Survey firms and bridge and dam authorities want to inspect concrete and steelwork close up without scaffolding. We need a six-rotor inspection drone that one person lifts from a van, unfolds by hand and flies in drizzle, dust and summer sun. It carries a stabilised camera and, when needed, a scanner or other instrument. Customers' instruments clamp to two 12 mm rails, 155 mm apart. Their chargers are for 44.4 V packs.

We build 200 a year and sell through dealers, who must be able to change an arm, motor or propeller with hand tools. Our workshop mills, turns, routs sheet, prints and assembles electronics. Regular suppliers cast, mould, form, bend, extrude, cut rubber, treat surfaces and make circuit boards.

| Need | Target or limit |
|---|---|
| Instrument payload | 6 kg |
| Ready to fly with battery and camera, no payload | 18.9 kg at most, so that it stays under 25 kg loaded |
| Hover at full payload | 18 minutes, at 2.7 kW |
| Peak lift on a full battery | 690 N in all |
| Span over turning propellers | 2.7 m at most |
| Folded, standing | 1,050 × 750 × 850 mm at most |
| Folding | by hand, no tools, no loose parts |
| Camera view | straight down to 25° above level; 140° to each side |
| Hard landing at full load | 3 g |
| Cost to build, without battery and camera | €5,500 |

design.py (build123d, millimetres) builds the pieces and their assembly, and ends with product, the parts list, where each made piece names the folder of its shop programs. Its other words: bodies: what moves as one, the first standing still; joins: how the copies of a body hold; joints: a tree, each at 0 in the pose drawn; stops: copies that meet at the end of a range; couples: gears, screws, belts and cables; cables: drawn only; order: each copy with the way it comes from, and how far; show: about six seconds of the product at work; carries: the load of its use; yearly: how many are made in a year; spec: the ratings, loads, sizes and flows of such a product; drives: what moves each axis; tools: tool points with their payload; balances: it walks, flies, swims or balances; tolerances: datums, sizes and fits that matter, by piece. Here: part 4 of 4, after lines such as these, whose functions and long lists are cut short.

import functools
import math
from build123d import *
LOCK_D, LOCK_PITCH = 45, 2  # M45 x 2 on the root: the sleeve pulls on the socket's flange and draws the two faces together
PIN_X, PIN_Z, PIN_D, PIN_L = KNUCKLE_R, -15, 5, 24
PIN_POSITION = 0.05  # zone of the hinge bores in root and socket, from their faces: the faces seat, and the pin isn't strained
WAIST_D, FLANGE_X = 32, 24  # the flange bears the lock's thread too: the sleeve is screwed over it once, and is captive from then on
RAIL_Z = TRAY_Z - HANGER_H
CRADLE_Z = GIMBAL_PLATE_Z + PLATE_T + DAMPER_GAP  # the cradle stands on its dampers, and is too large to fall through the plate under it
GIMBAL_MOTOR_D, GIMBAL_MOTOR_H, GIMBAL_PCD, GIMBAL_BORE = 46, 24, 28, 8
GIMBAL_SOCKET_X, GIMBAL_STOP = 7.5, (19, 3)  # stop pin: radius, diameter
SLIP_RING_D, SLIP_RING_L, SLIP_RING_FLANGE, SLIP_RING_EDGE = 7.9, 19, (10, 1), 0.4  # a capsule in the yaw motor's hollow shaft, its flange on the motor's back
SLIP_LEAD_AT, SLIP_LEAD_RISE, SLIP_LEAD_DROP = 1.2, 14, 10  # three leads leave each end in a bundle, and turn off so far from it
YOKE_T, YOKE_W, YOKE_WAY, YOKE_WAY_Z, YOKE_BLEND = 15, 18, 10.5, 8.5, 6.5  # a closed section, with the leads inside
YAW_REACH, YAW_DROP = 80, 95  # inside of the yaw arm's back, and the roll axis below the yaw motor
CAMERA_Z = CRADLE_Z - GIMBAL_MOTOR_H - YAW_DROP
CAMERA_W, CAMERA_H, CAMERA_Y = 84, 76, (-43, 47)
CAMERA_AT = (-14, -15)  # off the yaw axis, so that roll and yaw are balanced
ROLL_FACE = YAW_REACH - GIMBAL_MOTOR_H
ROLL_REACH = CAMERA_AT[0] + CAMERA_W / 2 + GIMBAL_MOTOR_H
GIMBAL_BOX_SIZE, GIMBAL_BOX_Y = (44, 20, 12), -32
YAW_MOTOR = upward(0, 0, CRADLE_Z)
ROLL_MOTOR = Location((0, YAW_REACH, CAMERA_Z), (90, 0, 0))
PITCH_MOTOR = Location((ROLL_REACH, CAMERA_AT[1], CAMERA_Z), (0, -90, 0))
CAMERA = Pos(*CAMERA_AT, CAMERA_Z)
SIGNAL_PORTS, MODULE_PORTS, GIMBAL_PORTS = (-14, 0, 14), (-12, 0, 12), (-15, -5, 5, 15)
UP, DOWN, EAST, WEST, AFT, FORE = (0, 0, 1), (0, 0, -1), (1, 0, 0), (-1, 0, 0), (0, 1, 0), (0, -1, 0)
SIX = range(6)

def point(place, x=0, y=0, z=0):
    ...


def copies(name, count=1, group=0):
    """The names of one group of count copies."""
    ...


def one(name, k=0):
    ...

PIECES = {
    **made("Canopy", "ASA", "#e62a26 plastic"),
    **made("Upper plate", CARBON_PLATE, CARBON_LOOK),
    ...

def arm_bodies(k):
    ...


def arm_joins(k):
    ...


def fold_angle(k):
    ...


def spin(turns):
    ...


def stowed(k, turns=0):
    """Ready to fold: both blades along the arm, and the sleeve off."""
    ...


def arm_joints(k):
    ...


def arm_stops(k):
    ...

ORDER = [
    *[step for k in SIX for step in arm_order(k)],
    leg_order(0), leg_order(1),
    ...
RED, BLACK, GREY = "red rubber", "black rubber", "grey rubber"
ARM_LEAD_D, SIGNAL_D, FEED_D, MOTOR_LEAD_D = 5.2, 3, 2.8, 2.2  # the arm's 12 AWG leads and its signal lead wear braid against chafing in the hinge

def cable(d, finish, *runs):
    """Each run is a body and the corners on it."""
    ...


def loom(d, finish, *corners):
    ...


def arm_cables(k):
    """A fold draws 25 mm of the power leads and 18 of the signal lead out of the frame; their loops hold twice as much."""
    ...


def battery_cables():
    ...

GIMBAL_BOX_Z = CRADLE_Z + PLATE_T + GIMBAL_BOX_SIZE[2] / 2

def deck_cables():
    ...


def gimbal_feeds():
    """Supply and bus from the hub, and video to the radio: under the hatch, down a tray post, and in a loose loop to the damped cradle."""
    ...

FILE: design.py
def gimbal_cables():
    """One lead to each motor's driver and one to the camera, through the hollow shafts and the ways in the arms; they end on each side of the slip ring."""
    face, top, beside = GIMBAL_BOX_Y + GIMBAL_BOX_SIZE[1] / 2, CRADLE_Z - GIMBAL_MOTOR_H, (GIMBAL_BORE - MOTOR_LEAD_D) / 2 - 0.2
    back, pitch_y = YAW_REACH + YOKE_WAY_Z, CAMERA_AT[1]
    flange = CRADLE_Z + SLIP_RING_FLANGE[1]
    right, left, middle = (SLIP_LEAD_AT, -SLIP_LEAD_AT), (-SLIP_LEAD_AT, -SLIP_LEAD_AT), (0, SLIP_LEAD_AT)

    def start(d, port, x, y, high, end):
        return loom(d, BLACK, (port, face, GIMBAL_BOX_Z), (port, face + 5, GIMBAL_BOX_Z), (x, y, high), (x, y, end))

    def to_slip_ring(d, port, at):
        return start(d, port, at[0], -at[1], flange + SLIP_LEAD_RISE, flange)

    def yaw_arm(at, x, end_x, end_y):
        return ("yaw arm", (*at, top), (x, at[1], top - SLIP_LEAD_DROP), (x, back, top - YOKE_WAY_Z), (x, back, CAMERA_Z + 20), (end_x, back, CAMERA_Z), (end_x, end_y, CAMERA_Z))

    def roll_arm(z, end_z, end_x):
        y, x = ROLL_FACE - YOKE_WAY_Z, ROLL_REACH + YOKE_WAY_Z
        return ("roll arm", (0, ROLL_FACE + 4, CAMERA_Z + z), (0, y, CAMERA_Z + z), (x, y, CAMERA_Z + z), (x, pitch_y + 20, CAMERA_Z + z), (x, pitch_y, CAMERA_Z + end_z), (end_x, pitch_y, CAMERA_Z + end_z))

    head = ROLL_REACH - GIMBAL_MOTOR_H
    return [
        start(MOTOR_LEAD_D, GIMBAL_PORTS[3], GIMBAL_SOCKET_X, 0, GIMBAL_BOX_Z, CRADLE_Z),
        to_slip_ring(MOTOR_LEAD_D, GIMBAL_PORTS[2], right),
        to_slip_ring(MOTOR_LEAD_D, GIMBAL_PORTS[0], left),
        to_slip_ring(SIGNAL_D, GIMBAL_PORTS[1], middle),
        cable(MOTOR_LEAD_D, BLACK, yaw_arm(right, beside, GIMBAL_SOCKET_X, YAW_REACH)),
        cable(MOTOR_LEAD_D, BLACK, yaw_arm(left, -beside, -beside, YAW_REACH - 2), roll_arm(beside, GIMBAL_SOCKET_X, ROLL_REACH)),
        cable(SIGNAL_D, BLACK, yaw_arm(middle, 0, 0, YAW_REACH - 4), roll_arm(0, 0, ROLL_REACH - 4), ("camera", (head + 4, pitch_y, CAMERA_Z), (head, pitch_y, CAMERA_Z))),
    ]


product = {
    "name": "Folding hexacopter for construction inspection",
    "yearly": 200,
    "pieces": PIECES,
    "bodies": {
        "frame": ["Lower plate-1"],
        **{name: members for k in SIX for name, members in arm_bodies(k).items()},
        "yaw arm": ["Gimbal rotor-1", "Slip ring rotor-1", "Slip ring coupling-1", "Yaw arm-1", "Gimbal stator-2", *copies("Way plug", 2), *copies("Gimbal screw", 4, 1), *copies("Gimbal screw", 4, 2)],
        "roll arm": ["Gimbal rotor-2", "Roll arm-1", "Pitch stator-1", *copies("Way plug", 2, 1), *copies("Gimbal screw", 4, 3), *copies("Gimbal screw", 4, 4)],
        "camera": ["Camera-1"],
    },
    "joins": [
        *[join for k in SIX for join in arm_joins(k)],
        *[[name, "Lower plate-1", "glue"] for name in copies("Side panel", 4) + copies("End panel", 2)],
        *[[name, plate, "glue"] for name in copies("Bay side", 2) + ["Bay back-1"] for plate in ("Battery tray-1", "Lower plate-1")],
        *[[one(name), "Upper plate-1", "glue"] for name in ("Radio", "Power module", "Payload converter", "Bus hub", "Satellite receiver")],  # on adhesive foam tape, which peels off
        *[[name, "Distribution board-1", "solder"] for name in copies("Board terminal", 2)],
        ["Deck grommet-1", "Upper plate-1", "snap"], ["Belly grommet-1", "Lower plate-1", "snap"],
        ["Canopy seal-1", "Upper plate-1", "glue"],
        *[[one(a, k), one(b, k), how] for k in range(2) for a, b, how in (("Leg socket", "Leg tube", "clamp"), ("Tee clamp", "Leg tube", "clamp"), ("Leg clip", "Leg tube", "glue"), ("Skid tube", "Tee clamp", "glue"), ("Skid pin", "Tee clamp", "press"))],
        *[[one("Leg pin", k), barrel, "press"] for k, barrel in enumerate(copies("Leg socket", 2) + copies("Tee clamp", 2))],
        *[[name, "Tray post-4", "tie"] for name in copies("Cable tie", 2)],
        *[[one("Skid cap", k), one("Skid tube", k // 2), "press"] for k in range(4)],
        *[[one("Rail clamp", k), "Rail-1" if k % 4 in (0, 3) else "Rail-2", "clamp"] for k in range(8)],
        *[[name, plate, "snap"] for name in copies("Damper", 4) for plate in ("Gimbal plate-1", "Cradle plate-1")],
        *[[name, arm, "press"] for k, arm in enumerate(("Yaw arm-1", "Roll arm-1")) for name in copies("Way plug", 2, k)],
        ["Slip ring case-1", "Gimbal stator-1", "glue"],  # epoxy, at the flange's end only
        ["Slip ring coupling-1", "Slip ring rotor-1", "press"], ["Slip ring coupling-1", "Gimbal rotor-1", "press"],
        *[[name, "Battery tray-1", "glue"] for name in copies("Battery pad", 2)],
        *[[name, held, "tie"] for name in copies("Battery strap", 2) for held in ("Battery-1", "Battery tray-1")],
        ["Flight controller-1", "Board hatch-1", "glue"], ["Gimbal controller-1", "Cradle plate-1", "glue"], ["Current sensor-1", "Lower plate-1", "glue"],  # on adhesive foam tape
        ["Battery plug-1", "Battery inlet-1", "press"],  # held by its spring contacts, and pulled by hand
    ],
    "joints": [
        *[joint for k in SIX for joint in arm_joints(k)],
        {"name": "yaw", "type": "hinge", "on": "frame", "moves": "yaw arm", "at": point(YAW_MOTOR, z=GIMBAL_MOTOR_H / 2), "axis": UP, "range": [-160, 160]},
        {"name": "roll", "type": "hinge", "on": "yaw arm", "moves": "roll arm", "at": point(ROLL_MOTOR, z=GIMBAL_MOTOR_H / 2), "axis": FORE, "range": [-40, 40]},
        {"name": "pitch", "type": "hinge", "on": "roll arm", "moves": "camera", "at": point(PITCH_MOTOR, z=GIMBAL_MOTOR_H / 2), "axis": WEST, "range": [-90, 30]},
    ],
    "couples": [{"follows": f"lock {k + 1}.slide", "drive": f"lock {k + 1}.turn", "ratio": LOCK_PITCH / 360, "between": [one("Lock sleeve", k), one("Root fitting", k)]} for k in SIX],
    "stops": [stop for k in SIX for stop in arm_stops(k)],
    "drives": [
        # 0.095 N m per ampere. A rotor lifts 42 N at 2700 rpm and 1.4 N m, in hover at full load, and 115 N at 4400 rpm and 3.8 N m, on a full battery only
        *[{"joint": f"rotor {k + 1}", "by": [one("Stator core", k), one("Magnet ring", k)], "rated": 2.5, "peak": 5, "speed": 26400, "brake": False} for k in SIX],
        *[{"joint": joint, "by": parts, "rated": 0.15, "peak": 0.3, "speed": 90, "brake": False}
          for joint, parts in (("yaw", ["Gimbal stator-1", "Gimbal rotor-1"]), ("roll", ["Gimbal stator-2", "Gimbal rotor-2"]), ("pitch", ["Pitch stator-1", "Camera-1"]))],
    ],
    "tools": [{"on": "Rail-1", "at": [0, 0, RAIL_Z], "payload_kg": 6}, {"on": "Camera-1", "at": point(CAMERA, y=CAMERA_Y[0]), "payload_kg": 0}],
    "balances": True,
    # 44.4 V rail: battery (550 A) - 6 AWG - anti-spark plug, the only isolation - current sensor - M5 terminals of the distribution board; 60 A in hover, 288 A for 3 seconds at most, then 180 A.
    #   No main fuse, which could drop the aircraft: the battery's protection board opens on a short circuit.
    #   Each rotor: 60 A fuse on the board - XT60 outlet - two 12 AWG leads through hinge and tube - 80 A speed controller with navigation light, set to draw 48 A at most - MR60 plug - three 14 AWG leads - stator.
    #   The drives have no brakes or encoders; each controller has a signal lead from the flight controller, and stops its motor when that falls silent.
    #   Power module and payload converter: two 16 AWG leads each from the board, behind a fuse of their own (3 A, 5 A).
    # 5 V rail, 5 A, from the power module: flight controller, and through it satellite receiver and current sensor. The bus hub's 5 V output feeds the controller's second input.
    # 12 V rail, 8 A, from the payload converter: one output for the radio with its fan; one for the bus hub, and through it the gimbal controller.
    #   From the gimbal controller: a four-core lead (12 V, CAN) to the driver and encoder in each of the three motors, and one (12 V, Ethernet) to the camera.
    #   The leads of roll motor, pitch motor and camera cross the yaw axis by the slip ring, each core on a ring of its own.
    # Video: camera - slip ring - gimbal controller - Ethernet lead - radio.
    # Stop: the transmitter's motor cut-off, by radio to the flight controller.
    "cables": [*[lead for k in SIX for lead in arm_cables(k)], *battery_cables(), *deck_cables(), *gimbal_feeds(), *gimbal_cables()],
    "order": ORDER,
    "show": [
        {"move": spin(1), "seconds": 0.8},
        {"move": {**spin(4), "yaw": 70, "pitch": -60, "roll": 20}, "seconds": 1.3, "steady": True},
        {"move": {**spin(7), "yaw": -95, "pitch": -85, "roll": -20}, "seconds": 1.3, "steady": True},
        {"move": {**spin(8), "yaw": 0, "pitch": 0, "roll": 0}, "seconds": 0.8},
        {"move": {joint: at for k in SIX for joint, at in stowed(k, 8).items()}, "seconds": 1},
        {"move": {f"fold {k + 1}": fold_angle(k) for k in SIX}, "seconds": 1},
    ],
    "tolerances": {name: {"datums": [[0, 0, WAIST_D / 2]], "features": [{"at": [PIN_X, y, PIN_Z], "position": PIN_POSITION}]}
                   for name, y in (("Root fitting", 0), ("Arm socket", PIN_L / 3))},
    "carries": [{"on": ["Rail-1", "Rail-2"], "newtons": 60}],
    "spec": {"grams": 18900, "volts": 44.4, "watts": 2700, "run_hours": 0.3, "size": [None, None, 760], "loads": [{"on": "Propeller hub-2", "newtons": 115, "way": UP}]},
}
